Subject: servo motor for our small positioning tables

We build positioning tables and their drives, and sell them through dealers to laboratories and machine builders. We now want our own NEMA 23 brushless servo motor with encoder: 1,200 a year, at a works cost below 220 euros.

It must give 192 W at 4,000 rpm, 0.51 N m continuously at standstill and 1.3 N m at peak. The tables make short moves and slow scans, so keep the rotor's inertia below 7 kg mm² and let no steps be felt. The shaft carries 89 N sideways, 8 mm from its tip, and 89 N pushing inward.

The face has a 38.10 mm pilot (+0/−0.03), 2.5 mm high, and four 5 mm holes on a 47.14 mm square, for M5 cap screws put in from the motor's side. The shaft is 6.345 mm (+0/−0.013) and stands out 25.4 mm, with two flats at 90 degrees, 16 mm long and 0.5 mm deep. Behind the face there is room 65 mm square and 150 mm long; on one side, cable entries may reach 55 mm from the axis. Mass: 1.3 kg at most.

Our drive runs on 240 V AC with a 340 V bus. Some users feed it 60 V DC and still want full speed at rated torque. It gives 6.4 A rms continuously and 15.9 A at peak, and expects eight poles and a 5 V, 2,500-line encoder with marker and commutation tracks. Two leads, at least 300 mm long, end in male 9W4 and 25-pin D-sub plugs.

Ratings apply in dry indoor air at 25 °C, on an aluminium plate of 305 × 305 × 12.7 mm. Dealers must be able to change the encoder themselves.

We have mills, lathes, grinders, presses, a coil shop and an assembly room. Regular suppliers do castings, sheet metal, plastics, rubber, extrusions, heat treatment, plating and circuit boards.

The designer's answer:

**What the ratings ask of the shaft and the magnets**

192 W at 4,000 rpm is 192 / 419 = 0.46 N m, so speed and standstill ask for nearly the same torque. The peak is almost three times that. The side load acts 17.4 mm ahead of the mounting face, and with the 1.3 N m it sizes the shaft's neck.

**A rotor between too heavy and too thin**

Torque follows diameter squared times length. At a magnetic shear of 22 kPa, a 22 mm rotor with a 30.5 mm stack gives π/2 × 0.022² × 0.0305 × 22,000 = 0.51 N m.

A 26 mm rotor could be shorter, but at equal torque the inertia of magnet and hub grows with diameter squared. The total would rise from about 6.2 to 8 kg mm², over the limit. An 18 mm rotor with the same magnet thickness would leave the hub a wall of 0.5 mm over an 11 mm shaft seat.

So the magnet is 21.6 mm outside, with a 0.2 mm aramid band, in a 22.8 mm bore. The running gap is 0.4 mm.

**No felt steps**

Twelve slots and eight poles cog 24 times a turn, every 15 degrees. A skew of 15 degrees cancels this, for about 4.5% of the torque. Skewing the stack would slant every slot, and so make lining and winding harder. A single NdFeB ring can be magnetised with skewed poles after fitting, so the stator stays straight.

The ring is brittle and hardly grows with heat, while its steel hub does. An elastic silicone bond, laid in stripes over half of the seat, bridges the 0.1 mm between them. The hub is pressed on the shaft with 0.025 mm of interference.

**One winding for 340 V and 60 V**

Each tooth carries 88 turns of 0.315 mm wire. Four coils in parallel make a phase, so line to line the winding has 2 × 1.8 / 4 = 0.90 Ω. The back EMF, as a peak from line to line, is estimated at 8.8 V per 1,000 rpm, or 35 V at full speed. With the drops in resistance and inductance, the motor needs about 45 V there. A third more turns would cut the current, but use up the whole 60 V. Two turns fewer would already need more than the drive's 15.9 A at peak: with hot magnets this winding is already estimated to take 15.7 A.

At 6.4 A the copper makes 1.5 × 0.90 × 1.38 (hot) × 6.4² = 76 W. With an estimated 1.27 K/W through the specified plate, it averages about 121 °C. The stall torque of 0.51 N m should take only 5.4 A.

**Keeping the bus off the core**

A 240 V supply asks for 2.5 mm of creepage. The slot liners stand 2.6 mm out of each end of the stack and run 2.9 mm past the coil toward the bore. In the model they, the wedges and the separators are plain PET (class B, 130 °C), yet at 6.4 A the hottest turn is estimated at 141 °C: all must become PET faced with aramid paper (class F).

PPS-GF40 end insulators back the liners and carry the coils' ends. Their peg pattern is symmetrical, so one mould serves both ends. At the rear, 24 pins lead into a ring-shaped board that joins the coils, which saves splicing them by hand.

The yearly 73,200 laminations justify a progressive die, and 2,400 insulators a mould.

**A side load on a quarter-inch shaft**

The bearings' middles are 66.7 mm apart and the load hangs 23.9 mm ahead of the front one. That bearing carries 89 × 90.6 / 66.7 = 121 N and the rear one 32 N. With the inward push, the front 6900 (rated 2.7 kN) has an equivalent load of at most 210 N, at which nine in ten last about 8,900 hours or more at 4,000 rpm. An 8 mm front journal would also hold, but 10 mm makes the shaft 2.4 times as stiff where the bending peaks.

At the neck, 89 N × 15.9 mm bends a 6.34 mm section to 57 MPa, and the inward push adds 3 MPa. With the peak torque's 26 MPa of shear, that makes 75 MPa combined. The 420 stainless bar yields at 600 MPa. As the shaft turns, the bending alternates; with the 0.8 mm fillet's notch factor of 1.6 it is 91 MPa, against a fatigue limit of about 240 MPa.

The front bearing locates the shaft. A circlip in the flange would leave its outer ring some play, so a threaded retainer clamps it. The rear bearing slides against a 40 N wave washer, which takes up heat growth.

**Four M5 heads beside the stator**

The mounting screws sit where a square housing has its corners. The housing is therefore recessed 9.4 mm at each corner, which nominally clears an 8.5 mm head by 0.12 mm.

Long tie bolts would need clearance holes with 0.55 mm of wall along all 64 mm. Short M4 screws at each end leave 0.8 mm beside their threads, over 11.5 mm only.

An extrusion gives recesses, cooling grooves and keyway at once. Milling them from bar would cost time on each of 1,200 housings, and the cost aim speaks against that. Anodising insulates, and on finished housings it would part the ends from the earthed rear plate. The extrusion is therefore anodised in lengths, and only then cut, faced, bored and tapped. The end plates are turned, so that each bearing seat shares a chucking with pilot or spigot, and then milled. The cover is milled from bar: a die-casting tool would be spread over only 1,200 covers a year.

**Encoder and leads in what length is left**

Body and rear plate end 79 mm behind the face. An encoder with its own shaft would need a coupling and a bracket. A bought hollow-shaft unit sits directly on the motor's shaft, and the body ends at 132.1 mm.

The cover leaves 22.5 mm behind the capped encoder for service loops. The two PG9 glands stand there too, behind the encoder.

Four 1 mm² cores carry phases and earth. The phase plug passes through a window in the rear plate, and the earth lug is screwed to that plate's bare metal. Both leads are shielded and run 380 mm from gland to plug face.

**Building it, and changing the encoder**

The wound, varnished stator is bonded into the housing against a shoulder. Rotor, both bearings and flange go in from the front as one unit. Wave washer, rear plate, encoder, inner plugs and cover follow from behind.

To change the encoder, a dealer takes out four screws and lays the cover beside the motor, with the glands still tight. Flats in line at both shaft ends bring the new unit close to phase. With 3 A from U to V holding the rotor on a pole, he turns the encoder in its slots, about 5 degrees either way, until its first track switches.

**Check against the brief**

- 192 W at 4,000 rpm, 0.51 N m at standstill: to be tested. The estimate for standstill is 5.4 A, within the drive's 6.4 A.
- 1.3 N m peak: to be tested. The current margin, 15.7 A of 15.9 A, is thin. Before release it needs more turns: 96 would take 14.4 A and 49 V, if they fit.
- Full speed from 60 V: to be tested; about 45 V expected.
- Inertia: met, about 6.2 of 7 kg mm²: magnet 3.4, hub 1.3, shaft 0.9, encoder and small parts 0.6.
- No felt steps: to be tested.
- Shaft loads: met for strength, 75 of 600 MPa at the neck. An inward push above the washer's 40 N takes up the front bearing's axial play, so the shaft shifts slightly; how far must be worked out.
- Mounting face and shaft: sizes met; pilot 38.09 mm, shaft 6.34 mm. The 5 mm holes asked for leave M5 screws hardly any play, so the threads in the table must be placed accurately. The holes need a tolerance of +0.1/0, as ISO 2768-m allows 4.9 mm.
- Room: met; 57.2 mm square (57.3 mm over the label) of 65, 132.1 mm long of 150, glands to 49.4 mm from the axis of 55.
- Mass: met; motor 1.0, plugs 0.14 and leads 0.06 make about 1.2 kg of 1.3 kg.
- 240 V supply: creepage is 2.6 mm at the liners' ends. The flash test, and the earth bond to the cover and the anodised housing, are to be tested. The housing's ends are machined after anodising, and so meet the end plates bare.
- Poles, encoder signals, plugs and leads: met, 380 mm.
- Dry indoor air: met. Only the glands have seals, so coolant is excluded.
- Heat on the specified plate: to be tested, with class F slot insulation. There is no thermistor; on a smaller mount the drive's current limit must be set lower.
- Guard against a limit set too high: missed. If the lower setting is forgotten, the winding can burn, so before release it must get a temperature sensor that stops the drive. Still to be worked out are the drive's input for it, with pins and switching point, the sensor's place and insulation at the coils' ends, and the way out for its two wires, as all twelve poles of the encoder's plug are taken. The model doesn't have this sensor.
- Encoder change by dealers: met, but it needs a 3 A supply and a meter on the first commutation track.
- 220 euros: not costed; a priced parts list must come before release. The extruded housing, the shared insulator mould, the bought encoder and the cover without a casting tool serve it.

Two weak spots stay open. For the 0.8 mm walls beside the housing's M4 threads, a tightening torque must be worked out. The 0.12 mm at the mounting screws' heads is less than the 0.2 mm by which ISO 2768-m lets the recess stray, so recess and front dowel need closer tolerances.

design.py (build123d, millimetres) builds the pieces and their assembly, and ends with product, the parts list, where each made piece names the folder of its shop programs. Its other words: bodies: what moves as one, the first standing still; joins: how the copies of a body hold; joints: a tree, each at 0 in the pose drawn; flexible: thin and springy; cables: drawn only; order: each copy with the way it comes from, and how far; show: about six seconds of the product at work; stands: false if it is held, hung or bolted down; mounted: what a wall, door or bench holds; in_place: wound, tied or threaded where it sits; yearly: how many are made in a year; spec: the ratings, loads, sizes and flows of such a product; drives: what moves each axis; tools: tool points with their payload; tolerances: datums, sizes and fits that matter, by piece. Part 1 of 2:

FILE: design.py
"""NEMA 23 brushless servo motor: 192 W at 4,000 rpm, 8 poles, 2500-line encoder, two leads with D-sub plugs.

The motor's pieces are drawn as seen from behind: x right, y up, z along the shaft toward the rear.
Names that end in _AT are distances behind the mounting face.
"""
import math

from build123d import *


# Body
FRAME = 57.2
CORNER_R = 3.5
EDGE = 0.4
HOLE_EDGE = 0.2
SMALL_EDGE = 0.3
LEAD_IN = 0.5
FLANGE_T = 8.6
HOUSING_L = 64
PLATE_T = 6.4
COVER_L = 53.1
PLATE_AT = FLANGE_T + HOUSING_L
COVER_AT = PLATE_AT + PLATE_T
REAR_AT = COVER_AT + COVER_L

# NEMA 23 face
MOUNT_PITCH = 47.14
MOUNT_D = 5
PILOT_D = 38.09  # 38.10 +0/-0.03
PILOT_H = 2.5
SHAFT_D = 6.34  # 6.345 +0/-0.013
SHAFT_OUT = 25.4
FLAT_L = 16
FLAT_DEPTH = 0.5

# Screws
TIE_X, TIE_Y = 47.6, 32.8  # pitches of the screws that hold the end plates
M4, M4_CLEAR, M4_SEAT_D, M4_SEAT_H = 4, 4.5, 7.5, 4.2
TIE_L, TIE_THREAD, TIE_DRILLED = 12, 11.5, 14
COVER_SCREW_L, COVER_SEAT_H = 50, 8.2
M3, M3_CLEAR, M3_L, M3_THREAD, M3_DRILLED = 3, 3.2, 6, 7, 9
EARTH_L, EARTH_THREAD, EARTH_DRILLED = 8, 8, 9.5  # M4
TAP_DRILL = {3: 2.5, 4: 3.3}
DOWEL_D, DOWEL_L, DOWEL_SUNK, DOWEL_HOLE_D = 2.5, 8, 5, 2.7  # a dowel at each end of the housing clocks the end plate
DOWEL_SEAT_D = DOWEL_D - 0.02  # press fit in the housing
DOWEL_OUT = DOWEL_L - DOWEL_SUNK
DOWEL_ROOM = 1  # under each of its ends

# Housing section
RECESS_FROM, RECESS_R = 19.2, 4.2  # the corners clear the heads of ISO 4762 M5 mounting screws
GROOVES = (9.4, 15.5)  # middles of the grooves, to each side of a face's middle
GROOVE_W, GROOVE_H, RIB_R = 3.5, 1.2, 0.4
STATOR_SEAT_D, FRONT_BORE_D = 50.85, 49
SPIGOT_PLAY, SPIGOT_H = 0.04, 3.4
KEYWAY_W, KEYWAY_TO = 3.4, 26.8  # clocks the stator
LABEL_L, LABEL_W, LABEL_R, LABEL_T, LABEL_AT = 50.8, 12.7, 1.6, 0.1, 40

# Bearings: bore, outside, width, inner ring's outside
FRONT_BEARING = (10, 22, 6, 13.8)  # 6900
REAR_BEARING = (8, 22, 7, 12.5)  # 608
BEARING_SEAT_D = 22.01  # H7
JOURNAL_FIT = 0.004  # k5; the bearings have C3 clearance for it
FRONT_BEARING_AT, REAR_BEARING_AT = 3.5, 69.7
FRONT_SHOULDER_AT = FRONT_BEARING_AT + FRONT_BEARING[2]
RACE_CLEAR_D = 19  # shoulders touch the outer rings only
CLIP_T, CLIP_GROOVE_D, CLIP_GROOVE_W = 1, 9.6, 1.1  # DIN 471
WAVE_D, WAVE_BORE, WAVE_T, WAVE_ROOM, WAVE_SQUEEZE = 21.7, 17, 0.25, 1.6, 0.2
WAVE_AT = REAR_BEARING_AT + REAR_BEARING[2]

# Bearing retainer
RETAINER_D, RETAINER_PITCH = 24, 1
RETAINER_BORE, RETAINER_EDGE = 11, 0.7
RETAINER_THREAD_L, RELIEF_D, RELIEF_W = 4, 24.4, 1.6
RETAINER_NOSE_D, RETAINER_RECESS = 21.6, 1.6
SPANNER_PITCH, SPANNER_D, SPANNER_H, SPANNER_ANGLE = 15.8, 3, 2.4, 122

# Stator
SLOTS = 12
SHEETS, SHEET_T = 61, 0.5
STACK_L = SHEETS * SHEET_T
STACK_AT = 25
STATOR_D, STATOR_BORE = 50.8, 22.8
TOOTH_W, MOUTH_W, SLOT_FROM, SLOT_TO, SLOT_R, TIP_R = 3.2, 1.6, 12.8, 21.8, 0.8, 0.25
HALF_PITCH = 180 / SLOTS
KEY_W, KEY_TO, KEY_R = 3, 26.3, 0.4
PEG_R, PEG_ANGLES, PEG_HOLE_D, PEG_D, PEG_H = 23.3, (0, 150, 210), 1.6, 1.4, 1.8
FILM_T, FILM_PLAY, FILM_R, FILM_END_PLAY = 0.25, 0.02, 0.5, 0.2
FILM_OVER = 2.6  # at each end of the stack: with the film's edge, more than the 2.5 of creepage that a 240 V supply asks
FILM_L = STACK_L + 2 * FILM_OVER
LINER_FROM, LINER_IN = SLOT_FROM + TIP_R, FILM_PLAY + FILM_T
INSULATOR_D, INSULATOR_BORE, INSULATOR_T, INSULATOR_H = 48.4, 23.2, FILM_OVER + FILM_END_PLAY, 9
CROWN_H, CROWN_R, HORN_H, HORN_TO = 3.6, 0.7, 6, 15.3
WALL_R, WALL_T, DRAFT = 23.1, 1.7, 1
GATE_ANGLE, GATE_FLAT_AT = 90, 23.7
POST_ANGLES, POST_D, POST_HOLE_D, POST_L = (45, 180, 315), 1.4, 1.7, 3
WEDGE_T, WEDGE_W, SEPARATOR_W = 0.5, 4.3, 5.5
COIL_FROM = 16  # each liner runs on 2.9 past the coil, toward the bare tooth tips
COIL_TURNS, WIRE_D, COIL_OHMS = 88, 0.315, 1.8
TERMINAL_R, TERMINAL_ANGLE, TERMINAL_D, TERMINAL_FIT, TERMINAL_HOLE_D = 14.4, 7.5, 0.64, 0.01, 0.9
TERMINAL_L, TERMINAL_SUNK, TERMINAL_TIP, WRAP_H = 8, 2.6, 0.25, 1.6

# Winding board and its header
BOARD_D, BOARD_BORE, BOARD_T = 50, 24, 1.6
BOARD_AT = STACK_AT + STACK_L + INSULATOR_H
HEADER_X, HEADER_PITCH, HEADER_HOLE_D, HEADER_PIN_D = 19, 5.08, 1.4, 1.2
HEADER_L, HEADER_W, HEADER_H, HEADER_FLOOR = 15.6, 6.8, 10, 2
PHASE_PLUG_L, PHASE_PLUG_W, PHASE_PLUG_H, PLUG_PLAY = 14, 5, 19, 0.2
CRIMP_D, CRIMP_FROM, CRIMP_L, CRIMP_GRIP = 2.8, 1, 15, 4
HEADER_AT = BOARD_AT + BOARD_T

# Latches of the two inner plugs
LATCH_W, LATCH_T, LATCH_PLAY, LATCH_ROOT, LATCH_TAB = 3, 0.8, 0.1, 1.2, 3
BARB, BARB_H, BARB_LAND = 0.6, 1.6, 0.3

# Rotor
POLES = 8
SKEW = 15  # of the poles, from end to end: one cogging period
HUB_D, HUB_BORE, HUB_FIT = 16, 11, 0.025
HUB_RIM_D, HUB_RIM_W = 18, 1.5
HUB_AT, HUB_L = STACK_AT - HUB_RIM_W, STACK_L + HUB_RIM_W
MAGNET_D, MAGNET_BORE, BAND_T = 21.6, 16.2, 0.2
COLLAR_D, REAR_STEP_D, JOURNAL_OVER, SHAFT_END_AT = 12.5, 10.5, 0.5, 104
UNDERCUT = 0.4  # on the diameter: the grinding wheel's run-out at the bearings' shoulders
NOSE_AT, NOSE_R = -1.5, 0.8  # where the output end grows to the bearing's journal
CENTRE_D, CENTRE_PILOT_D, CENTRE_H = 3.2, 1.6, 3.5
SHAFT_ANGLE = 52  # of the first flat
ENCODER_FLAT_L = 4.5

# Rear plate and cover, inside
PAD_D, PAD_H, PLATE_BORE = 50.2, 1.5, 14
PAD_AT = COVER_AT + PAD_H
WINDOW_L, WINDOW_W, WINDOW_R = 21.2, 8.4, 4
ENCODER_PCD, ENCODER_ANGLE, EARTH_R = 40, 130, 20.5
ROOM, ROOM_DIAGONAL, ROOM_R, COVER_FLOOR = 50.4, 56.6, 10, 3.2
SEAM = 0.2

# Glands: PG9
GLAND_PITCH, GLAND_FROM_REAR = 24.4, 15
GLAND_D, GLAND_LEAD, GLAND_THREAD_L = 15.2, 1.411, 8
GLAND_AF, GLAND_HEX_H, GLAND_ANGLE = 18, 4.8, 17
CAP_FROM, CAP_HEX_H, GLAND_H, CAP_D, CAP_R, CAP_MOUTH = 5.5, 9.5, 20.8, 17.9, 3.6, 8.2
SEAL_D, SEAL_L, SEAL_SQUEEZE, CAP_ROOF = 12, 5, 0.8, 1.8
POWER_D, FEEDBACK_D = 7, 5
CORE_D, JUMPER_D, DRAIN_D, SIGNAL_D = 2, 1.4, 0.9, 0.8

# Encoder, heights above the rear plate's pad
ENCODER_D, ENCODER_H, ENCODER_WALL = 31.7, 24.1, 1.2
CASE_FROM, CASE_TO, DISC_FROM, ENCODER_BOARD_FROM = 1.7, 18.6, 11, 13
ENCODER_HUB_D, ENCODER_BORE, SET_SCREW_UP = 11, 6.35, 21.3
HUB_CAP_D, HUB_CAP_WALL, HUB_CAP_TO, HUB_CAP_BEAD = 14.2, 0.8, 25.9, 0.35
FLEXURE_T, WASHER_D, WASHER_T = 0.2, 7, 0.5
LUG_D, LUG_BORE, LUG_T, LUG_REACH, LUG_BARREL_D, LUG_H = 8, 4.3, 0.8, 7, 4.4, 8
SOCKET_Y, SOCKET_L, SOCKET_W, SOCKET_PITCH, SOCKET_TO = -10.6, 15, 5.6, 2, 22.6
SIGNAL_PLUG_H, SIGNAL_PLUG_IN = 10, 5

# D-sub plugs, shell size B: x along the rows, y from the flange toward the cable, z through the hood
POST_PITCH, PIN_PITCH, ROW_PITCH, CONTACT_PITCH = 47.04, 2.76, 2.84, 6.86
DSUB_L, DSUB_W, DSUB_T = 53, 12.5, 0.9
SHELL_L, SHELL_W, SHELL_H, SHELL_T, SHELL_R, SHELL_SLOPE = 40.84, 9.26, 5.9, 0.45, 3, 10  # inside, the standard's 38.96 x 8.36
SHELL_BLEND, CONTACT_WELL_D, CONTACT_WELL_H = 0.6, 5.6, 1
INSERT_H, PIN_D, PIN_OUT, CONTACT_D, CUP_TO = 4.5, 1, 5.3, 3.6, 9
DIMPLES, DIMPLE_PITCH, DIMPLE_W, DIMPLE_L = 8, 3.8, 1.8, 2.4
POST_AF, POST_H, POST_THREAD, POST_LEAD, POST_STUD, POST_CLEAR = 4.75, 6, 2.84, 0.635, 8, 3.1  # 4-40 UNC
POST_WASHER_D, POST_WASHER_T = 5.6, 0.6
HOOD_W, HOOD_H, HOOD_L, HOOD_TAPER_FROM, HOOD_TAIL_W, HOOD_WALL = 41.6, 7.2, 44, 29, 20.6, 1.2
EAR_TO, LIP_W, LIP_H, LIP_T, LIP_OUT, LIP_L = 5.5, 29, 8.2, 2.8, 2.6, 4.6
BUMP_X, BUMP_W, BUMP_H, BUMP_TO = 17.6, 4.6, 7.8, 3.6
BOSS_W, BOSS_L, BOSS_R, RAMP_L = 11.2, 9.5, 0.8, 4.5
EAR_GAP = 0.4
GRIP_DEPTH = 0.3
GRIPS = [[(9.5, 2.5), (13, 2.5), (18.4, 7.5), (18.4, 11)], [(15, 15), (18.4, 18.4), (18.4, 21.8), (15, 18.4)],
         [(8.8, 26.3), (10.8, 24.5), (16.4, 30.4), (14.6, 32.4)]]
HOOD_SCREW_PITCH, HOOD_SCREW_Y, HOOD_SEAT = 20.6, 35, 3.8
HOOD_SCREW_D, HOOD_SCREW_L, HOOD_HOLE_D, HOOD_NUT_AF, HOOD_PILLAR_D = 2.5, 10, 2.7, 5.2, 7.2
BUSH_D, BUSH_FROM, BUSH_SQUEEZE, BUSH_RIM_D, BUSH_RIM_T = 9, 38, 0.6, 11.4, 1.5
SADDLE_FROM, SADDLE_L, FERRULE_SQUEEZE, FERRULE_RIM_T = 31, 4, 0.04, 1


def tan(degrees):
    return math.tan(math.radians(degrees))


def polar(radius, degrees):
    return radius * math.cos(math.radians(degrees)), radius * math.sin(math.radians(degrees))


def corners(x_pitch, y_pitch):
    return [(sx * x_pitch / 2, sy * y_pitch / 2) for sx, sy in ((1, 1), (-1, 1), (-1, -1), (1, -1))]


MOUNTS = corners(MOUNT_PITCH, MOUNT_PITCH)
TIES = corners(TIE_X, TIE_Y)
FRONT_DOWEL, REAR_DOWEL = (TIE_Y / 2, -TIE_X / 2), (TIE_Y / 2, TIE_X / 2)
SPANNER_HOLES = [(side * SPANNER_PITCH / 2, 0) for side in (1, -1)]
SET_SCREW_ANGLES = (0, 90)  # as the shaft's flats
ENCODER_HOLES = [polar(ENCODER_PCD / 2, ENCODER_ANGLE + turn) for turn in (0, 180)]
EARTH_HOLE = (0, EARTH_R)
GLANDS = (GLAND_PITCH / 2, -GLAND_PITCH / 2)  # power, feedback
TEETH = [k * 360 / SLOTS for k in range(SLOTS)]
HEADER_PINS = [(k - 1) * HEADER_PITCH for k in range(3)]
TERMINALS = [polar(TERMINAL_R, tooth + side * TERMINAL_ANGLE) for tooth in TEETH for side in (-1, 1)]
UP = (Align.CENTER, Align.CENTER, Align.MIN)
DOWN = (Align.CENTER, Align.CENTER, Align.MAX)


def facing_front(z):
    """A plane at z that looks toward the shaft's tip."""
    return Plane((0, 0, z), x_dir=(1, 0, 0), z_dir=(0, 0, -1))


def half_section(*points):
    """The sketch of a turned shape, from (diameter, z) corners."""
    with BuildSketch(Plane.XZ) as sketch:
        with BuildLine():
            Polyline([(d / 2, z) for d, z in points], close=True)
        make_face()
    return sketch.sketch


def spigot(d, root, end, edge):
    """The half section of a round boss with a chamfered end."""
    return half_section((0, root), (d, root), (d, end - math.copysign(edge, end - root)), (d - 2 * edge, end), (0, end))


def rims(part, z, radius):
    """The round edges of that radius at height z."""
    return [e for e in part.edges().filter_by(GeomType.CIRCLE) if abs(e.radius - radius) < 1e-4 and abs(e.arc_center.Z - z) < 1e-4]


# ---------------------------------------------------------------- body


def make_front_flange():
    back, thread_end = FLANGE_T + SPIGOT_H, RETAINER_THREAD_L - PILOT_H
    relief_end = thread_end + RELIEF_W
    with BuildPart() as flange:
        with BuildSketch():
            RectangleRounded(FRAME, FRAME, CORNER_R)
        extrude(amount=FLANGE_T)
        chamfer(flange.edges().filter_by(Plane.XY), EDGE)
        revolve(spigot(PILOT_D, 0, -PILOT_H, EDGE))  # NEMA 23 pilot
        revolve(spigot(FRONT_BORE_D - SPIGOT_PLAY, FLANGE_T, back, LEAD_IN))
        # Retainer's thread, its relief, bearing seat and shoulder
        revolve(half_section(
            (0, -PILOT_H), (RETAINER_D + 2 * HOLE_EDGE, -PILOT_H), (RETAINER_D, HOLE_EDGE - PILOT_H), (RETAINER_D, thread_end),
            (RELIEF_D, thread_end), (RELIEF_D, relief_end), (BEARING_SEAT_D + 2 * EDGE, relief_end), (BEARING_SEAT_D, relief_end + EDGE),
            (BEARING_SEAT_D, FRONT_SHOULDER_AT), (RACE_CLEAR_D, FRONT_SHOULDER_AT), (RACE_CLEAR_D, back), (0, back)), mode=Mode.SUBTRACT)
        with Locations(facing_front(0)):
            with Locations(MOUNTS):  # NEMA 23 holes
                Hole(MOUNT_D / 2)
            with Locations(TIES):
                CounterBoreHole(M4_CLEAR / 2, M4_SEAT_D / 2, M4_SEAT_H)
        with Locations((*FRONT_DOWEL, FLANGE_T)):
            CounterSinkHole(DOWEL_HOLE_D / 2, DOWEL_HOLE_D / 2 + SMALL_EDGE, DOWEL_OUT + DOWEL_ROOM, 90)
        chamfer(rims(flange, 0, MOUNT_D / 2) + rims(flange, 0, M4_SEAT_D / 2), HOLE_EDGE)
    return flange.part


def make_retainer():
    """z = 0 is its outer face. Its nose clamps the front bearing's outer ring."""
    length = PILOT_H + FRONT_BEARING_AT
    step = length - RETAINER_RECESS
    with BuildPart() as retainer:
        revolve(half_section(
            (RETAINER_BORE, 0), (RETAINER_D - 2 * RETAINER_EDGE, 0), (RETAINER_D, RETAINER_EDGE), (RETAINER_D, step - RETAINER_EDGE),
            (RETAINER_D - 2 * RETAINER_EDGE, step), (RETAINER_NOSE_D, step), (RETAINER_NOSE_D, length), (RACE_CLEAR_D, length),
            (RACE_CLEAR_D, step), (RETAINER_BORE, step)))
        with Locations(facing_front(0)), Locations(SPANNER_HOLES):
            Hole(SPANNER_D / 2, SPANNER_H)
    return retainer.part


def housing_section(bore):
    """The extruded section: ribbed faces, recessed corners and a keyway for the stator."""
    with BuildSketch() as section:
        Rectangle(FRAME, FRAME)
        with GridLocations(2 * RECESS_FROM + FRAME, 2 * RECESS_FROM + FRAME, 2, 2):
            RectangleRounded(FRAME, FRAME, RECESS_R, mode=Mode.SUBTRACT)
        with PolarLocations(FRAME / 2, 4), Locations([(0, side * y) for y in GROOVES for side in (1, -1)]):
            Rectangle(2 * GROOVE_H, GROOVE_W, mode=Mode.SUBTRACT)
        fillet([v for v in section.vertices() if max(abs(v.X), abs(v.Y)) > FRAME / 2 - 2 * GROOVE_H], RIB_R)
        Circle(bore / 2, mode=Mode.SUBTRACT)
        RectangleRounded(KEYWAY_TO, KEYWAY_W, RIB_R, align=(Align.MAX, Align.CENTER), mode=Mode.SUBTRACT)
    return section.sketch


def make_housing():
    """z = 0 is its front end."""
    shoulder = STACK_AT - FLANGE_T
    with BuildPart() as housing:
        extrude(housing_section(FRONT_BORE_D), amount=HOUSING_L)
        revolve(half_section(
            (0, shoulder), (STATOR_SEAT_D, shoulder), (STATOR_SEAT_D, HOUSING_L - EDGE), (STATOR_SEAT_D + 2 * EDGE, HOUSING_L),
            (0, HOUSING_L)), mode=Mode.SUBTRACT)
        revolve(half_section((0, 0), (FRONT_BORE_D + 2 * EDGE, 0), (FRONT_BORE_D, EDGE), (0, EDGE)), mode=Mode.SUBTRACT)
        with Locations(facing_front(0), Plane.XY.offset(HOUSING_L)), Locations(TIES):
            CounterBoreHole(TAP_DRILL[M4] / 2, M4 / 2, TIE_THREAD, TIE_DRILLED)
        chamfer(rims(housing, 0, M4 / 2) + rims(housing, HOUSING_L, M4 / 2), HOLE_EDGE)
        with Locations(facing_front(0), Plane.XY.offset(HOUSING_L)), Locations(REAR_DOWEL):
            CounterSinkHole(DOWEL_SEAT_D / 2, DOWEL_D / 2 + SMALL_EDGE, DOWEL_SUNK + DOWEL_ROOM, 90)
    return housing.part


def make_rear_plate():
    """z = 0 is the face that lies on the housing."""
    top, floor = PLATE_T + PAD_H, WAVE_AT + WAVE_ROOM - PLATE_AT
    with BuildPart() as plate:
        with BuildSketch():
            RectangleRounded(FRAME, FRAME, CORNER_R)
        extrude(amount=PLATE_T)
        chamfer(plate.faces().sort_by(Axis.Z)[0].edges(), EDGE)
        chamfer(plate.faces().sort_by(Axis.Z)[-1].edges(), SEAM)
        revolve(spigot(STATOR_SEAT_D - SPIGOT_PLAY, 0, -SPIGOT_H, LEAD_IN))
        revolve(spigot(PAD_D, PLATE_T, top, EDGE))  # centres the cover
        revolve(half_section(
            (0, -SPIGOT_H), (BEARING_SEAT_D + 2 * LEAD_IN, -SPIGOT_H), (BEARING_SEAT_D, LEAD_IN - SPIGOT_H), (BEARING_SEAT_D, floor),
            (PLATE_BORE, floor), (PLATE_BORE, top), (0, top)), mode=Mode.SUBTRACT)  # bearing pocket
        with BuildSketch(), Locations((HEADER_X, 0)):  # window for the phase plug
            RectangleRounded(WINDOW_W, WINDOW_L, WINDOW_R)
        extrude(amount=top, both=True, mode=Mode.SUBTRACT)
        chamfer(plate.faces().sort_by(Axis.Z)[0].inner_wires().sort_by(Axis.X)[-1].edges(), SMALL_EDGE)
        with Locations(facing_front(0)), Locations(MOUNTS):
            CounterSinkHole(M4 / 2, M4 / 2 + HOLE_EDGE, counter_sink_angle=90)
        with Locations((0, 0, PLATE_T)), Locations(TIES):
            CounterBoreHole(M4_CLEAR / 2, M4_SEAT_D / 2, M4_SEAT_H)
        with Locations((0, 0, top)), Locations(ENCODER_HOLES):
            CounterBoreHole(TAP_DRILL[M3] / 2, M3 / 2, M3_THREAD, M3_DRILLED)
        with Locations((*EARTH_HOLE, top)):
            CounterBoreHole(TAP_DRILL[M4] / 2, M4 / 2, EARTH_THREAD, EARTH_DRILLED)
        chamfer(rims(plate, top, M3 / 2) + rims(plate, top, M4 / 2), HOLE_EDGE)
        with Locations(Location((*REAR_DOWEL, 0), (180, 0, 0))):
            CounterSinkHole(DOWEL_HOLE_D / 2, DOWEL_HOLE_D / 2 + SMALL_EDGE, DOWEL_OUT + DOWEL_ROOM, 90)
    return plate.part


def make_cover():
    """z = 0 is its open end."""
    with BuildPart() as cover:
        with BuildSketch():
            RectangleRounded(FRAME, FRAME, CORNER_R)
        extrude(amount=COVER_L)
        chamfer(cover.faces().sort_by(Axis.Z)[-1].edges(), EDGE)
        chamfer(cover.faces().sort_by(Axis.Z)[0].edges(), SEAM)
        with BuildSketch() as room:
            Rectangle(ROOM, ROOM)
            Rectangle(ROOM_DIAGONAL, ROOM_DIAGONAL, rotation=45, mode=Mode.INTERSECT)
            fillet(room.vertices(), ROOM_R)
        extrude(amount=COVER_L - COVER_FLOOR, mode=Mode.SUBTRACT)
        chamfer(cover.faces().sort_by(Axis.Z)[0].inner_wires()[0].edges(), EDGE)
        with Locations((0, 0, COVER_L)), Locations(MOUNTS):
            CounterBoreHole(M4_CLEAR / 2, M4_SEAT_D / 2, COVER_SEAT_H)
        with Locations([Plane((x, FRAME / 2, COVER_L - GLAND_FROM_REAR), z_dir=(0, 1, 0)) for x in GLANDS]):  # PG9
            CounterSinkHole(GLAND_D / 2, GLAND_D / 2 + SMALL_EDGE, FRAME / 4, 90)
    return cover.part


def make_label():
    with BuildPart() as label:
        with BuildSketch():
            RectangleRounded(LABEL_L, LABEL_W, LABEL_R)
        extrude(amount=LABEL_T)
    return label.part


# ---------------------------------------------------------------- stator


def flank(x, inset=0):
    """Half the width of a slot that lies along +x, less an inset square to the tooth."""
    return x * tan(HALF_PITCH) - (TOOTH_W / 2 + inset) / math.cos(math.radians(HALF_PITCH))


# One side of a slot from the bore outward: x, y and the corner's radius
SLOT_SIDE = [(STATOR_BORE / 2 - 1, MOUTH_W / 2, 0), (SLOT_FROM, MOUTH_W / 2, TIP_R), (SLOT_FROM, flank(SLOT_FROM), TIP_R), (SLOT_TO, flank(SLOT_TO), SLOT_R)]
SLOT_OUTLINE = [(x, -y, r) for x, y, r in SLOT_SIDE] + SLOT_SIDE[::-1]


def rounded_outline(points):
    """A sketch through (x, y, corner radius) points."""
    with BuildSketch() as sketch:
        with BuildLine():
            Polyline([p[:2] for p in points], close=True)
        make_face()
        for x, y, radius in points:
            if radius:
                fillet(sketch.vertices().sort_by_distance((x, y, 0))[0], radius)
    return sketch.sketch


def slotted_ring(outside, bore):
    slot = rounded_outline(SLOT_OUTLINE)
    with BuildSketch() as ring:
        Circle(outside / 2)
        Circle(bore / 2, mode=Mode.SUBTRACT)
        with PolarLocations(0, SLOTS, start_angle=HALF_PITCH):
            add(slot, mode=Mode.SUBTRACT)
    return ring.sketch


def make_lamination():
    with BuildPart() as sheet:
        with BuildSketch():
            add(slotted_ring(STATOR_D, STATOR_BORE))
            with Locations((-KEY_TO, 0)):
                RectangleRounded(KEY_W, KEY_W, KEY_R, align=(Align.MIN, Align.CENTER))
            with Locations([polar(PEG_R, angle) for angle in PEG_ANGLES]):
                Circle(PEG_HOLE_D / 2, mode=Mode.SUBTRACT)
        extrude(amount=SHEET_T)
    return sheet.part


def across_tooth(x, y):
    """A point of the slot that lies along +x, as seen from the tooth before it."""
    c, s = polar(1, HALF_PITCH)
    return x * c - y * s, x * s + y * c


def make_end_insulator():
    """z = 0 lies on the stack. Its plate backs the liners' ends, and the horns overhang them as stops.
    Each coil runs over a crown, between a horn with two terminal pins and the wall that carries the board."""
    inside, lean = 2 * WALL_R - WALL_T, (INSULATOR_H - INSULATOR_T) * tan(DRAFT)
    side = [across_tooth(x, -MOUTH_W / 2) for x in (INSULATOR_BORE / 2 - 1, HORN_TO)]
    with BuildPart() as insulator:
        extrude(slotted_ring(INSULATOR_D, INSULATOR_BORE), amount=INSULATOR_T)
        revolve(half_section((inside - lean, INSULATOR_T), (INSULATOR_D, INSULATOR_T), (inside + 2 * WALL_T, INSULATOR_H), (inside, INSULATOR_H)))
        with BuildSketch(Plane.XZ.rotated((0, 0, GATE_ANGLE))):  # this flat keeps the gate's stub off the housing
            Polygon((GATE_FLAT_AT, 0), (INSULATOR_D, 0), (INSULATOR_D, INSULATOR_H), (GATE_FLAT_AT - lean, INSULATOR_H), (GATE_FLAT_AT, INSULATOR_T), align=None)
        extrude(amount=INSULATOR_D / 2, both=True, mode=Mode.SUBTRACT)
        with BuildPart(mode=Mode.PRIVATE) as tooth:
            with Locations((HORN_TO - 1, 0, INSULATOR_T)):  # crown
                Box(WALL_R - HORN_TO + 1, TOOTH_W, CROWN_H - INSULATOR_T, align=(Align.MIN, Align.CENTER, Align.MIN))
            fillet(tooth.edges().filter_by(Axis.X).group_by(Axis.Z)[-1], CROWN_R)
            with BuildSketch(Plane.XY.offset(INSULATOR_T)):  # horn
                Polygon(*[(x, -y) for x, y in side], across_tooth(HORN_TO, -HORN_TO * tan(HALF_PITCH)), *side[::-1], align=None)
                Rectangle(INSULATOR_BORE, INSULATOR_BORE, mode=Mode.SUBTRACT)
            extrude(amount=HORN_H - INSULATOR_T, taper=DRAFT)
            with Locations([(x, y, HORN_H) for x, y in TERMINALS[:2]]):
                CounterSinkHole((TERMINAL_D - TERMINAL_FIT) / 2, TERMINAL_HOLE_D / 2, TERMINAL_SUNK, 90)
        with PolarLocations(0, SLOTS):
            add(tooth.part)
        with Locations([polar(PEG_R, angle) for angle in PEG_ANGLES]):
            Cylinder(PEG_D / 2, PEG_H, align=DOWN)
        with Locations([(*polar(WALL_R, angle), INSULATOR_H) for angle in POST_ANGLES]):  # they enter the board before the pins do
            Cylinder(POST_D / 2, POST_L, align=UP)
        chamfer(rims(insulator, -PEG_H, PEG_D / 2) + rims(insulator, INSULATOR_H + POST_L, POST_D / 2), SMALL_EDGE)
    return insulator.part


def make_terminal_pin():
    """Both ends are pointed."""
    with BuildPart() as pin:
        Cylinder(TERMINAL_D / 2, TERMINAL_L, align=UP)
        chamfer(pin.edges().filter_by(GeomType.CIRCLE), TERMINAL_TIP)
    return pin.part


def liner_side(inset):
    """The tip and the fold of one leg of a slot liner, that far inside the slot."""
    tip, back = polar(inset, HALF_PITCH - 90), SLOT_TO - inset
    return [(LINER_FROM + tip[0], flank(LINER_FROM) + tip[1], 0), (back, flank(back, inset), SLOT_R - inset)]


def make_slot_liner():
    """z = 0 is its middle."""
    side = liner_side(FILM_PLAY)[::-1] + liner_side(LINER_IN)
    with BuildPart() as liner:
        extrude(rounded_outline(side + [(x, -y, r) for x, y, r in side[::-1]]), amount=FILM_L / 2, both=True)
    return liner.part


def make_slot_wedge():
    with BuildPart() as wedge:
        with BuildSketch():
            RectangleRounded(FILM_L, WEDGE_W, FILM_R)
        extrude(amount=WEDGE_T)
    return wedge.part


def make_phase_separator():
    with BuildPart() as separator:
        with BuildSketch():
            RectangleRounded(FILM_L, SEPARATOR_W, FILM_R)
        extrude(amount=FILM_T)
    return separator.part


EYE_W = TOOTH_W + 2 * LINER_IN  # of a coil
WEDGE_TO = COIL_FROM * math.cos(math.radians(HALF_PITCH)) + EYE_W / 2 * math.sin(math.radians(HALF_PITCH))


def make_coil():
    """Round the tooth on +x; z = 0 is the middle of the stack. It fills its half of both slots, and so gives its heat to the teeth and the yoke.
    Each end of the wire is wrapped round a terminal pin."""
    middle, horn = FILM_T / 2 + FILM_PLAY, STACK_L / 2 + HORN_H
    back, fold, radius = liner_side(LINER_IN)[1]
    inner = COIL_FROM * tan(HALF_PITCH) - middle / math.cos(math.radians(HALF_PITCH))
    side = rounded_outline([(COIL_FROM, EYE_W / 2, 0), (*across_tooth(back, -fold), radius), (*across_tooth(back, -middle), 0), (COIL_FROM, inner, 0)])
    with BuildPart() as coil:
        with BuildSketch(Plane.YZ.offset(COIL_FROM), mode=Mode.PRIVATE) as eye:
            RectangleRounded(EYE_W, STACK_L + 2 * CROWN_H, CROWN_H - FILM_OVER)
        sweep(side, eye.sketch.wire())
        for x, y in TERMINALS[:2]:
            with Locations((x, y, horn)):
                Cylinder(TERMINAL_D / 2 + WIRE_D, WRAP_H, align=UP)
            with BuildLine() as end:
                FilletPolyline((x, y, horn + WRAP_H / 2), (COIL_FROM + 1, y, horn + WRAP_H / 2), (COIL_FROM + 1, y, horn - 1), radius=WRAP_H / 2)
            with BuildSketch(Plane(end.line @ 0, z_dir=(1, 0, 0))):
                Circle(WIRE_D / 2)
            sweep(path=end.line)
            with Locations((x, y, horn)):
                Cylinder(TERMINAL_D / 2, WRAP_H, align=UP, mode=Mode.SUBTRACT)
    return coil.part


def make_winding_board():
    with BuildPart() as board:
        with BuildSketch():
            Circle(BOARD_D / 2)
            Circle(BOARD_BORE / 2, mode=Mode.SUBTRACT)
            with Locations([polar(WALL_R, angle) for angle in POST_ANGLES]):
                Circle(POST_HOLE_D / 2, mode=Mode.SUBTRACT)
            with Locations(TERMINALS):
                Circle(TERMINAL_HOLE_D / 2, mode=Mode.SUBTRACT)
            with Locations([(HEADER_X, y) for y in HEADER_PINS]):
                Circle(HEADER_HOLE_D / 2, mode=Mode.SUBTRACT)
        extrude(amount=BOARD_T)
    return board.part


def keyed_outline(width, length):
    """The outline of a plug or of its socket: two cut corners let it in one way only."""
    with BuildSketch() as outline:
        Rectangle(width, length)
        chamfer(outline.vertices().group_by(Axis.X)[-1], width / 4)
    return outline.sketch


def barb(plane, wall, top):
    """The section of the ramp on a socket's wall, under which its plug's latch hooks."""
    with BuildSketch(plane) as sketch:
        Polygon((wall, top - BARB_H), (wall + BARB, top - BARB_H), (wall + BARB, top - BARB_H + BARB_LAND), (wall, top), align=None)
    return sketch.sketch


def latch(plane, side, top, wall, socket_top):
    """The section of the latch at a plug's side. A finger on the tab above its root lifts the hook."""
    inner, tip, hook = wall + BARB + LATCH_PLAY, wall + LATCH_PLAY, socket_top - BARB_H - LATCH_PLAY
    with BuildSketch(plane) as sketch:
        Polygon((side, top), (side, top - LATCH_ROOT), (inner, top - LATCH_ROOT), (inner, hook), (tip, hook), (tip, hook - BARB_LAND), (inner, hook - BARB_H),
                (inner + LATCH_T, hook - BARB_H), (inner + LATCH_T, top + LATCH_TAB), (inner, top + LATCH_TAB), (inner, top), align=None)
    return sketch.sketch


def make_phase_header():
    with BuildPart() as header:
        with BuildSketch():
            RectangleRounded(HEADER_W, HEADER_L, 1)
        extrude(amount=HEADER_H)
        with BuildSketch(Plane.XY.offset(HEADER_FLOOR)):
            add(keyed_outline(PHASE_PLUG_W + PLUG_PLAY, PHASE_PLUG_L + PLUG_PLAY))
        extrude(amount=HEADER_H, mode=Mode.SUBTRACT)
        chamfer(header.faces().sort_by(Axis.Z)[-1].inner_wires()[0].edges(), SMALL_EDGE)
        with Locations([(0, y) for y in HEADER_PINS]):
            Hole(HEADER_PIN_D / 2)
        extrude(barb(Plane.YZ, HEADER_L / 2, HEADER_H), amount=LATCH_W / 2, both=True)
    return header.part


def make_header_pin():
    """z = 0 is the board's top."""
    with BuildPart() as pin:
        with Locations((0, 0, -BOARD_T - 1)):
            Cylinder(HEADER_PIN_D / 2, HEADER_H + BOARD_T, align=UP)
        chamfer(pin.edges().filter_by(GeomType.CIRCLE), SMALL_EDGE)
    return pin.part


def make_crimp_contact():
    """A socket for the header's pin at one end, and a barrel for the core at the other."""
    with BuildPart() as contact:
        Cylinder(CRIMP_D / 2, CRIMP_L, align=UP)
        with Locations(facing_front(0)):
            Hole(HEADER_PIN_D / 2, HEADER_H - HEADER_FLOOR)
        with Locations((0, 0, CRIMP_L)):
            Hole(CORE_D / 2, CRIMP_GRIP)
    return contact.part


def make_phase_plug():
    with BuildPart() as plug:
        extrude(keyed_outline(PHASE_PLUG_W, PHASE_PLUG_L), amount=PHASE_PLUG_H)
        with Locations((PHASE_PLUG_W / 2, 0, PHASE_PLUG_H)):  # finger grip
            Box(2, PHASE_PLUG_L / 2, 2, align=DOWN)
        with Locations([(0, y, PHASE_PLUG_H) for y in HEADER_PINS]):
            CounterBoreHole(HEADER_HOLE_D / 2, CRIMP_D / 2, PHASE_PLUG_H - CRIMP_FROM)
        extrude(latch(Plane.YZ, PHASE_PLUG_L / 2, PHASE_PLUG_H, HEADER_L / 2, HEADER_H - HEADER_FLOOR), amount=LATCH_W / 2, both=True)
    return plug.part


# ---------------------------------------------------------------- rotor

FRONT_JOURNAL_D = FRONT_BEARING[0] + JOURNAL_FIT
REAR_JOURNAL_D = REAR_BEARING[0] + JOURNAL_FIT
HUB_SEAT_D = HUB_BORE + HUB_FIT
STACK_END = STACK_AT + STACK_L
JOURNAL_END = WAVE_AT + JOURNAL_OVER
# The shaft from its tip to the collar, and from the collar to its rear end: diameter, z
SHAFT_FRONT = [
    (SHAFT_D - 2 * EDGE, -SHAFT_OUT), (SHAFT_D, EDGE - SHAFT_OUT), (SHAFT_D, NOSE_AT), (FRONT_JOURNAL_D - 2 * LEAD_IN, NOSE_AT),
    (FRONT_JOURNAL_D, NOSE_AT + LEAD_IN), (FRONT_JOURNAL_D, FRONT_SHOULDER_AT), (COLLAR_D, FRONT_SHOULDER_AT)]
SHAFT_REAR = [
    (COLLAR_D, HUB_AT), (HUB_SEAT_D, HUB_AT), (HUB_SEAT_D, STACK_END), (REAR_STEP_D, STACK_END + 1), (REAR_STEP_D, REAR_BEARING_AT),
    (REAR_JOURNAL_D, REAR_BEARING_AT), (REAR_JOURNAL_D, JOURNAL_END - EDGE), (REAR_JOURNAL_D - 2 * EDGE, JOURNAL_END), (SHAFT_D, JOURNAL_END),
    (SHAFT_D, SHAFT_END_AT - EDGE), (SHAFT_D - 2 * EDGE, SHAFT_END_AT)]
# The circlip's groove and the two undercuts: diameter, z of the rear wall
FRONT_GROOVES = [(CLIP_GROOVE_D, FRONT_BEARING_AT), (FRONT_BEARING[0] - UNDERCUT, FRONT_SHOULDER_AT)]
REAR_GROOVE = (REAR_BEARING[0] - UNDERCUT, REAR_BEARING_AT + CLIP_GROOVE_W)


def centre_hole(end, way):
    cone = (CENTRE_D - CENTRE_PILOT_D) / 2 / tan(30)
    return half_section(
        (0, end), (CENTRE_D, end), (CENTRE_PILOT_D, end + way * cone), (CENTRE_PILOT_D, end + way * CENTRE_H),
        (0, end + way * (CENTRE_H + CENTRE_PILOT_D / 2 / tan(59))))


def make_shaft():
    """z = 0 is the mounting face; the flats look along +x and +y at both ends, and so clock the encoder to the poles."""
    with BuildPart() as shaft:
        revolve(half_section((0, -SHAFT_OUT), *SHAFT_FRONT, *SHAFT_REAR, (0, SHAFT_END_AT)))
        fillet(rims(shaft, NOSE_AT, SHAFT_D / 2), NOSE_R)
        for d, z in (*FRONT_GROOVES, REAR_GROOVE):
            with BuildSketch(facing_front(z)):
                Circle(COLLAR_D / 2)
                Circle(d / 2, mode=Mode.SUBTRACT)
            extrude(amount=CLIP_GROOVE_W, mode=Mode.SUBTRACT)
        revolve(centre_hole(-SHAFT_OUT, 1), mode=Mode.SUBTRACT)
        revolve(centre_hole(SHAFT_END_AT, -1), mode=Mode.SUBTRACT)
        for start, length in ((-SHAFT_OUT, FLAT_L), (SHAFT_END_AT - ENCODER_FLAT_L, ENCODER_FLAT_L)):
            with BuildSketch(Plane.XY.offset(start)), PolarLocations(SHAFT_D / 2, 2, angular_range=180):
                Rectangle(2 * FLAT_DEPTH, SHAFT_D)
            extrude(amount=length, mode=Mode.SUBTRACT)
    return shaft.part


def make_rotor_hub():
    """A round seat for the magnet ring, with a rim for it to stop on."""
    with BuildPart() as hub:
        revolve(spigot(HUB_RIM_D, HUB_RIM_W, 0, HOLE_EDGE))
        revolve(spigot(HUB_D, HUB_RIM_W, HUB_L, LEAD_IN))
        Hole(HUB_BORE / 2)
        chamfer(rims(hub, 0, HUB_BORE / 2) + rims(hub, HUB_L, HUB_BORE / 2), SMALL_EDGE)
    return hub.part


def make_magnet_ring():
    with BuildPart() as magnet:
        Cylinder(MAGNET_D / 2, STACK_L, align=UP)
        Hole(MAGNET_BORE / 2)
        chamfer(rims(magnet, 0, MAGNET_BORE / 2) + rims(magnet, STACK_L, MAGNET_BORE / 2), SMALL_EDGE)
    return magnet.part


def make_ring(outside, bore, length):
    with BuildPart() as ring:
        Cylinder(outside / 2, length, align=UP)
        Hole(bore / 2)
    return ring.part


def make_magnet_band():
    return make_ring(MAGNET_D + 2 * BAND_T, MAGNET_D, STACK_L)


def make_inner_ring(bore, outside, width, ring):
    with BuildPart() as inner:
        Cylinder(ring / 2, width, align=UP)
        Hole(bore / 2)
        with Locations((0, 0, width / 2)):
            Torus((bore + outside) / 4, (outside - bore) / 7 + 0.01, mode=Mode.SUBTRACT)
    return inner.part


def make_outer_ring(bore, outside, width, ring):
    """With its shields, which lie below the faces, and its row of balls as one ring."""
    pitch, race, shield = (bore + outside) / 2, bore + outside - ring, 0.3
    with BuildPart() as outer:
        revolve(half_section(
            (outside, 0), (outside, width), (race, width), (race, width - shield), (ring + 0.2, width - shield), (ring + 0.2, width - 2 * shield),
            (race, width - 2 * shield), (race, 2 * shield), (ring + 0.2, 2 * shield), (ring + 0.2, shield), (race, shield), (race, 0)))
        with Locations((0, 0, width / 2)):
            Torus(pitch / 2, (outside - bore) / 7)
    return outer.part


def make_circlip():
    """DIN 471 for a shaft of 10."""
    band, taper, lug, eye, gap = 1.5, 0.3, 3.3, 1.5, 1
    with BuildPart() as clip:
        with BuildSketch():
            with Locations((-taper, 0)):
                Circle(CLIP_GROOVE_D / 2 + band)
            RectangleRounded(CLIP_GROOVE_D / 2 + lug, 2 * lug, gap, align=(Align.MIN, Align.CENTER))
            Circle(CLIP_GROOVE_D / 2, mode=Mode.SUBTRACT)
            Rectangle(CLIP_GROOVE_D, gap, align=(Align.MIN, Align.CENTER), mode=Mode.SUBTRACT)
            with Locations(((CLIP_GROOVE_D + lug) / 2, 0)), GridLocations(0, lug + gap / 2, 1, 2):
                Circle(eye / 2, mode=Mode.SUBTRACT)
        extrude(amount=CLIP_T)
    return clip.part


def make_wave_washer():
    """Three waves; z = 0 is the bearing's face, into which its crests press."""
    rise, steps = WAVE_ROOM + WAVE_SQUEEZE - WAVE_T, range(0, 360, 10)
    with BuildPart() as washer:
        waves = [Edge.make_spline([(*polar(d / 2, a), rise * (1 - math.cos(math.radians(3 * a))) / 2 - WAVE_SQUEEZE) for a in steps], periodic=True)
                 for d in (WAVE_BORE, WAVE_D)]
        extrude(Face.make_surface_from_curves(*waves), amount=WAVE_T, dir=(0, 0, 1))
    return washer.part


# ---------------------------------------------------------------- encoder and earth; z = 0 is the rear plate's pad

ENCODER_ROOM_D = ENCODER_D - 2 * ENCODER_WALL


def make_encoder_case():
    with BuildPart() as case:
        revolve(half_section(
            (ENCODER_HUB_D + 0.1, CASE_FROM), (ENCODER_D, CASE_FROM), (ENCODER_D, CASE_TO), (HUB_CAP_D, CASE_TO),
            (HUB_CAP_D, CASE_TO - ENCODER_WALL), (ENCODER_ROOM_D, CASE_TO - ENCODER_WALL), (ENCODER_ROOM_D, DISC_FROM - 1.5),
            (ENCODER_HUB_D + 0.1, DISC_FROM - 1.5)))
        fillet(rims(case, CASE_TO, ENCODER_D / 2), 1)
        with Locations((0, SOCKET_Y, CASE_TO)):
            Box(SOCKET_L, SOCKET_W, CASE_TO - ENCODER_BOARD_FROM - BOARD_T, align=DOWN, mode=Mode.SUBTRACT)
    return case.part


def make_encoder_cap():
    """It keeps the cores off the turning hub. Its slit skirt snaps under the case's top."""
    skirt, catch, rim, slits = HUB_CAP_D - LATCH_PLAY, CASE_TO - ENCODER_WALL, 0.5, (0.6, 6)
    bead, bore, foot = HUB_CAP_D + 2 * HUB_CAP_BEAD, HUB_CAP_D - 2 * HUB_CAP_WALL, catch - ENCODER_WALL
    with BuildPart() as cap:
        revolve(half_section(
            (bore, foot), (skirt - rim, foot), (bead, catch - BARB_LAND), (bead, catch), (skirt, catch), (skirt, CASE_TO), (skirt + 2 * rim, CASE_TO),
            (skirt + 2 * rim, CASE_TO + rim), (skirt, CASE_TO + 2 * rim), (skirt, HUB_CAP_TO), (0, HUB_CAP_TO), (0, HUB_CAP_TO - HUB_CAP_WALL),
            (bore, HUB_CAP_TO - HUB_CAP_WALL)))
        fillet(rims(cap, HUB_CAP_TO, skirt / 2), HUB_CAP_WALL)
        with Locations((0, 0, foot)), PolarLocations(0, 4, angular_range=180):
            Box(2 * HUB_CAP_D, *slits, align=UP, mode=Mode.SUBTRACT)
    return cap.part


def make_encoder_flexure():
    """A sheet spring with two slotted feet, which lie along x."""
    foot, foot_l, arm, rim, slot_l = 7.6, 12, 10, 6, 7
    knee = (ENCODER_PCD - foot) / 2
    with BuildPart() as flexure:
        with BuildSketch(Plane.XY.offset(CASE_FROM)):
            Circle(ENCODER_D / 2)
            Rectangle(2 * knee, arm)
            Circle(ENCODER_D / 2 - rim, mode=Mode.SUBTRACT)
        extrude(amount=-FLEXURE_T)
        with PolarLocations(knee - FLEXURE_T / 2, 2):
            Box(FLEXURE_T, arm, CASE_FROM, align=UP)
        with BuildSketch():
            with PolarLocations(ENCODER_PCD / 2, 2):
                RectangleRounded(foot, foot_l, 1)
                SlotOverall(slot_l, M3_CLEAR, rotation=90, mode=Mode.SUBTRACT)
        extrude(amount=FLEXURE_T)
    return flexure.part


def make_encoder_board():
    """With its reading head below and its line drivers above."""
    with BuildPart() as board:
        with BuildSketch(Plane.XY.offset(ENCODER_BOARD_FROM)):
            Circle(ENCODER_ROOM_D / 2)
            Circle(ENCODER_HUB_D / 2 + 0.5, mode=Mode.SUBTRACT)
        extrude(amount=BOARD_T)
        with Locations((0, 11, ENCODER_BOARD_FROM)):
            Box(5, 5, 0.8, align=DOWN)
        with Locations([(x, 2, ENCODER_BOARD_FROM + BOARD_T) for x in (-10, 10)]):
            Box(4.4, 5, 1.1, align=UP)
    return board.part


def make_encoder_disc():
    return make_ring(ENCODER_ROOM_D - 2, ENCODER_HUB_D, 1)

def make_encoder_hub():
    """The encoder's maker sets the disc's commutation tracks to the first set screw."""
    with BuildPart() as hub:
        with BuildSketch(Plane.XY.offset(CASE_FROM)):
            Circle(ENCODER_HUB_D / 2)
            Circle(ENCODER_BORE / 2, mode=Mode.SUBTRACT)
        extrude(amount=ENCODER_H - CASE_FROM)
        chamfer(hub.edges().filter_by(GeomType.CIRCLE), SMALL_EDGE)
        with Locations([Plane((*polar(ENCODER_HUB_D / 2, a), SET_SCREW_UP), z_dir=(*polar(1, a), 0)) for a in SET_SCREW_ANGLES]):
            Hole(M3 / 2, ENCODER_HUB_D / 2 - 1.6)
    return hub.part


def make_encoder_socket():
    """z = 0 lies on the encoder's board; the rows run along y."""
    height = SOCKET_TO - ENCODER_BOARD_FROM - BOARD_T
    with BuildPart() as socket:
        Box(SOCKET_W, SOCKET_L, height, align=UP)
        with BuildSketch(Plane.XY.offset(height)):
            add(keyed_outline(SOCKET_W - 1.2, SOCKET_L - 1.2))
        extrude(amount=-SIGNAL_PLUG_IN, mode=Mode.SUBTRACT)
        chamfer(socket.faces().sort_by(Axis.Z)[-1].inner_wires()[0].edges(), SMALL_EDGE)
        extrude(barb(Plane.XZ, SOCKET_W / 2, height), amount=LATCH_W / 2, both=True)
    return socket.part


def make_encoder_plug():
    with BuildPart() as plug:
        extrude(keyed_outline(SOCKET_W - 1.3, SOCKET_L - 1.3), amount=SIGNAL_PLUG_H)
        with Locations((0, 0, SIGNAL_PLUG_H)), GridLocations(SOCKET_PITCH, SOCKET_PITCH, 2, 6):
            Hole(SIGNAL_D / 2 + 0.15, 1)
        extrude(latch(Plane.XZ, (SOCKET_W - 1.3) / 2, SIGNAL_PLUG_H, SOCKET_W / 2, SIGNAL_PLUG_IN), amount=LATCH_W / 2, both=True)
    return plug.part


def make_earth_lug():
    """A ring terminal whose barrel is bent up, on the +x side. It takes the earth core and the power shield's drain wire."""
    with BuildPart() as lug:
        with BuildSketch():
            Circle(LUG_D / 2)
            Rectangle(LUG_REACH, LUG_BARREL_D - EDGE, align=(Align.MIN, Align.CENTER))
            Circle(LUG_BORE / 2, mode=Mode.SUBTRACT)
        extrude(amount=LUG_T)
        with Locations((LUG_REACH, 0)):
            Cylinder(LUG_BARREL_D / 2, LUG_H, align=UP)
        with Locations((LUG_REACH, 0, LUG_H)):
            Hole((CORE_D + DRAIN_D) / 2, CRIMP_GRIP)
    return lug.part


def make_toothed_washer():
    teeth, gap = 8, 0.8
    with BuildPart() as washer:
        with BuildSketch():
            Circle(LUG_D / 2)
            Circle(LUG_BORE / 2, mode=Mode.SUBTRACT)
            with PolarLocations(LUG_D / 2, teeth):
                Rectangle(2 * gap, gap, mode=Mode.SUBTRACT)
        extrude(amount=WASHER_T)
    return washer.part


# ---------------------------------------------------------------- glands; z = 0 is the cover's top


def make_gland_body():
    top = GLAND_H - CAP_ROOF
    with BuildPart() as body:
        with BuildSketch():
            RegularPolygon(GLAND_AF / 2, 6, major_radius=False)
        extrude(amount=GLAND_HEX_H)
        revolve(spigot(GLAND_AF + 2.6, 0, GLAND_HEX_H, 1), mode=Mode.INTERSECT)
        revolve(spigot(GLAND_D, 0, -GLAND_THREAD_L, LEAD_IN))
        revolve(spigot(GLAND_D, GLAND_HEX_H, top, 1))
        with Locations((0, 0, top)):
            CounterBoreHole(CAP_MOUTH / 2, SEAL_D / 2, SEAL_L)
    return body.part


def make_gland_cap():
    with BuildPart() as cap:
        with BuildSketch(Plane.XY.offset(CAP_FROM)):
            RegularPolygon(GLAND_AF / 2, 6, major_radius=False)
        extrude(amount=CAP_HEX_H)
        revolve(half_section(
            (0, CAP_FROM), (GLAND_AF + 1, CAP_FROM), (GLAND_AF + 2.6, CAP_FROM + 0.5), (GLAND_AF + 2.6, CAP_FROM + CAP_HEX_H - 1.3),
            (CAP_D, CAP_FROM + CAP_HEX_H), (0, CAP_FROM + CAP_HEX_H)), mode=Mode.INTERSECT)
        with Locations((0, 0, CAP_FROM)):
            Cylinder(CAP_D / 2, GLAND_H - CAP_FROM, align=UP)
        fillet(rims(cap, GLAND_H, CAP_D / 2), CAP_R)
        with Locations(facing_front(CAP_FROM)):
            CounterBoreHole(CAP_MOUTH / 2, GLAND_D / 2, GLAND_H - CAP_FROM - CAP_ROOF)
        fillet(rims(cap, GLAND_H, CAP_MOUTH / 2), 0.8)
    return cap.part


def make_gland_seal(cable):
    """At its free length; the cap squeezes it onto the cable."""
    return make_ring(SEAL_D, cable, SEAL_L + SEAL_SQUEEZE)


# ---------------------------------------------------------------- D-sub plugs

# Seen from the mating side with the wide edge up, a plug's contacts count from the left
FEEDBACK_PINS = [((k - 6) * PIN_PITCH, ROW_PITCH / 2) for k in range(13)] + [((k - 5.5) * PIN_PITCH, -ROW_PITCH / 2) for k in range(12)]
POWER_CONTACTS = [(k * CONTACT_PITCH, 0) for k in (-2, -1, 0, 2)]  # A1 to A4: U, V, W, earth
POWER_PINS = [(CONTACT_PITCH + k * PIN_PITCH, ROW_PITCH / 2 * (1 if k % 1 else -1)) for k in (-0.5, 0.5, -1, 0, 1)]
POSTS = (POST_PITCH / 2, -POST_PITCH / 2)
HOOD_SCREWS = [(side * HOOD_SCREW_PITCH / 2, HOOD_SCREW_Y) for side in (1, -1)]


def d_outline(inset):
    """The D of shell size B, wide side up."""
    x, y = SHELL_L / 2 - inset, SHELL_W / 2 - inset
    narrow, r = x - 2 * y * tan(SHELL_SLOPE), SHELL_R - inset
    return rounded_outline([(narrow, -y, r), (x, y, r), (-x, y, r), (-narrow, -y, r)])


def make_dsub_shell():
    with BuildPart() as shell:
        with BuildSketch(Plane.XZ):
            RectangleRounded(DSUB_L, DSUB_W, 1)
            with Locations([(x, 0) for x in POSTS]):
                Circle(POST_CLEAR / 2, mode=Mode.SUBTRACT)
        extrude(amount=-DSUB_T)
        with BuildSketch(Plane.XZ):
            add(d_outline(0))
        extrude(amount=SHELL_H)
        fillet(shell.faces().filter_by(Plane.XZ).filter_by_position(Axis.Y, 0, 0)[0].inner_wires().sort_by(SortBy.LENGTH)[-1].edges(), SHELL_BLEND)
        fillet(shell.edges().group_by(Axis.Y)[0], SMALL_EDGE)
        with BuildSketch(Plane.XZ):
            add(d_outline(SHELL_T))
        extrude(amount=SHELL_H, both=True, mode=Mode.SUBTRACT)
        for side in (1, -1):  # earthing dimples
            with Locations((0, -SHELL_H / 2, side * SHELL_W / 2)), GridLocations(DIMPLE_PITCH, 0, DIMPLES, 1):
                Box(DIMPLE_W, DIMPLE_L, SHELL_T, mode=Mode.SUBTRACT)
            with Locations((0, -SHELL_H / 2, side * (SHELL_W / 2 - SHELL_T))), GridLocations(DIMPLE_PITCH, 0, DIMPLES, 1):
                Box(DIMPLE_W, DIMPLE_L, SHELL_T)
    return shell.part


def make_insert(pins, contacts=()):
    with BuildPart() as insert:
        with BuildSketch(Plane.XZ):
            add(d_outline(SHELL_T))
            with Locations(pins):
                Circle(PIN_D / 2 + 0.4, mode=Mode.SUBTRACT)
            for contact in contacts:
                with Locations(contact):
                    Circle(CONTACT_D / 2 + 0.6, mode=Mode.SUBTRACT)
        extrude(amount=-INSERT_H)
        for contact in contacts:
            with Locations(Plane.XZ), Locations(contact):
                Hole(CONTACT_WELL_D / 2, CONTACT_WELL_H)
    return insert.part


def make_contact(d, collar, tip):
    """A male contact with its solder cup; z = 0 is the insert's face, and it points to -z."""
    with BuildPart() as contact:
        revolve(half_section(
            (0, -PIN_OUT), (d - 2 * tip, -PIN_OUT), (d, 1.5 * tip - PIN_OUT), (d, 0), (collar, 0), (collar, INSERT_H), (d + 0.6, INSERT_H),
            (d + 0.6, CUP_TO), (d, CUP_TO), (d, CUP_TO - 2), (0, CUP_TO - 2)))
    return contact.part


def make_hood_half():
    """The upper half; z = 0 is the parting."""
    def plan(inset, front):
        side = [(HOOD_W / 2 - inset, front, 0), (HOOD_W / 2 - inset, HOOD_TAPER_FROM - inset / 2, 4), (HOOD_TAIL_W / 2 - inset / 2, HOOD_L - inset, 3)]
        return rounded_outline(side + [(-x, y, r) for x, y, r in side[::-1]])

    with BuildPart() as hood:
        extrude(plan(0, DSUB_T), amount=HOOD_H)
        fillet([e for e in hood.edges().group_by(Axis.Z)[-1] if e.center().Y > EAR_TO], HOOD_WALL)
        with BuildSketch(Plane.XZ.offset(-DSUB_T)):  # ears
            RectangleRounded(DSUB_L, DSUB_W, 1)
        extrude(amount=DSUB_T - EAR_TO)
        with BuildSketch(Plane.XZ.offset(-DSUB_T)), Locations((BUMP_X, BUMP_H), (-BUMP_X, BUMP_H)):  # stops behind the shell's flange
            RectangleRounded(BUMP_W, BUMP_W, HOOD_WALL, align=(Align.CENTER, Align.MAX))
        extrude(amount=DSUB_T - BUMP_TO)
        with BuildSketch(Plane.YZ), Locations((-LIP_OUT, LIP_H)):  # lip over that flange
            RectangleRounded(LIP_L, LIP_T, DSUB_T, align=(Align.MIN, Align.MAX))
        extrude(amount=LIP_W / 2, both=True)
        Box(DSUB_L, DSUB_T, DSUB_W, align=(Align.CENTER, Align.MIN, Align.CENTER), mode=Mode.SUBTRACT)
        # Boss over the cable, with its ramp
        for y, width, top in ((HOOD_L, BOSS_W, LIP_H), (HOOD_L - BOSS_L, BOSS_W, LIP_H), (HOOD_L - BOSS_L - RAMP_L, BOSS_W / 3, HOOD_H - HOLE_EDGE)):
            with BuildSketch(Plane.XZ.offset(-y)), Locations((0, top)):
                RectangleRounded(width, 4 * BOSS_R, BOSS_R, align=(Align.CENTER, Align.MAX))
        loft(ruled=True)
        with BuildSketch(Plane.XY.offset(HOOD_H)) as grips:
            for grip in GRIPS:
                Polygon(*grip, align=None)
            mirror(grips.sketch_local, about=Plane.YZ)
        extrude(amount=-GRIP_DEPTH, mode=Mode.SUBTRACT)
        extrude(plan(HOOD_WALL, 0), amount=HOOD_H - HOOD_WALL, mode=Mode.SUBTRACT)
        with BuildSketch():
            with Locations(HOOD_SCREWS):
                Circle(HOOD_PILLAR_D / 2)
            with Locations((0, BUSH_FROM)):
                Rectangle(BOSS_W + 2, HOOD_L - BUSH_FROM - 0.5, align=(Align.CENTER, Align.MIN))
            with Locations((0, SADDLE_FROM)):  # saddle for the shield's ferrule
                Rectangle(HOOD_SCREW_PITCH, SADDLE_L, align=(Align.CENTER, Align.MIN))
        extrude(amount=HOOD_H - HOOD_WALL)
        with Locations(HOOD_SCREWS):
            Cylinder(HOOD_HOLE_D / 2, HOOD_H, align=UP, mode=Mode.SUBTRACT)
        with BuildSketch(Plane.XY.offset(HOOD_SEAT)), Locations(HOOD_SCREWS):
            RegularPolygon(HOOD_NUT_AF / 2, 6, major_radius=False, rotation=30)
        extrude(amount=HOOD_H, mode=Mode.SUBTRACT)
        with BuildSketch(Plane.XZ):
            Circle(BUSH_D / 2)
            with Locations([(x, 0) for x in POSTS]):
                Circle(POST_CLEAR / 2)
        extrude(amount=-HOOD_L, mode=Mode.SUBTRACT)
        with Locations([(side * (DSUB_L + POST_PITCH) / 4, 0) for side in (1, -1)]):  # seam between the ears
            Box((DSUB_L - POST_PITCH) / 2, EAR_TO, EAR_GAP, align=(Align.CENTER, Align.MIN, Align.CENTER), mode=Mode.SUBTRACT)
        split(bisect_by=Plane.XY)
    return hood.part
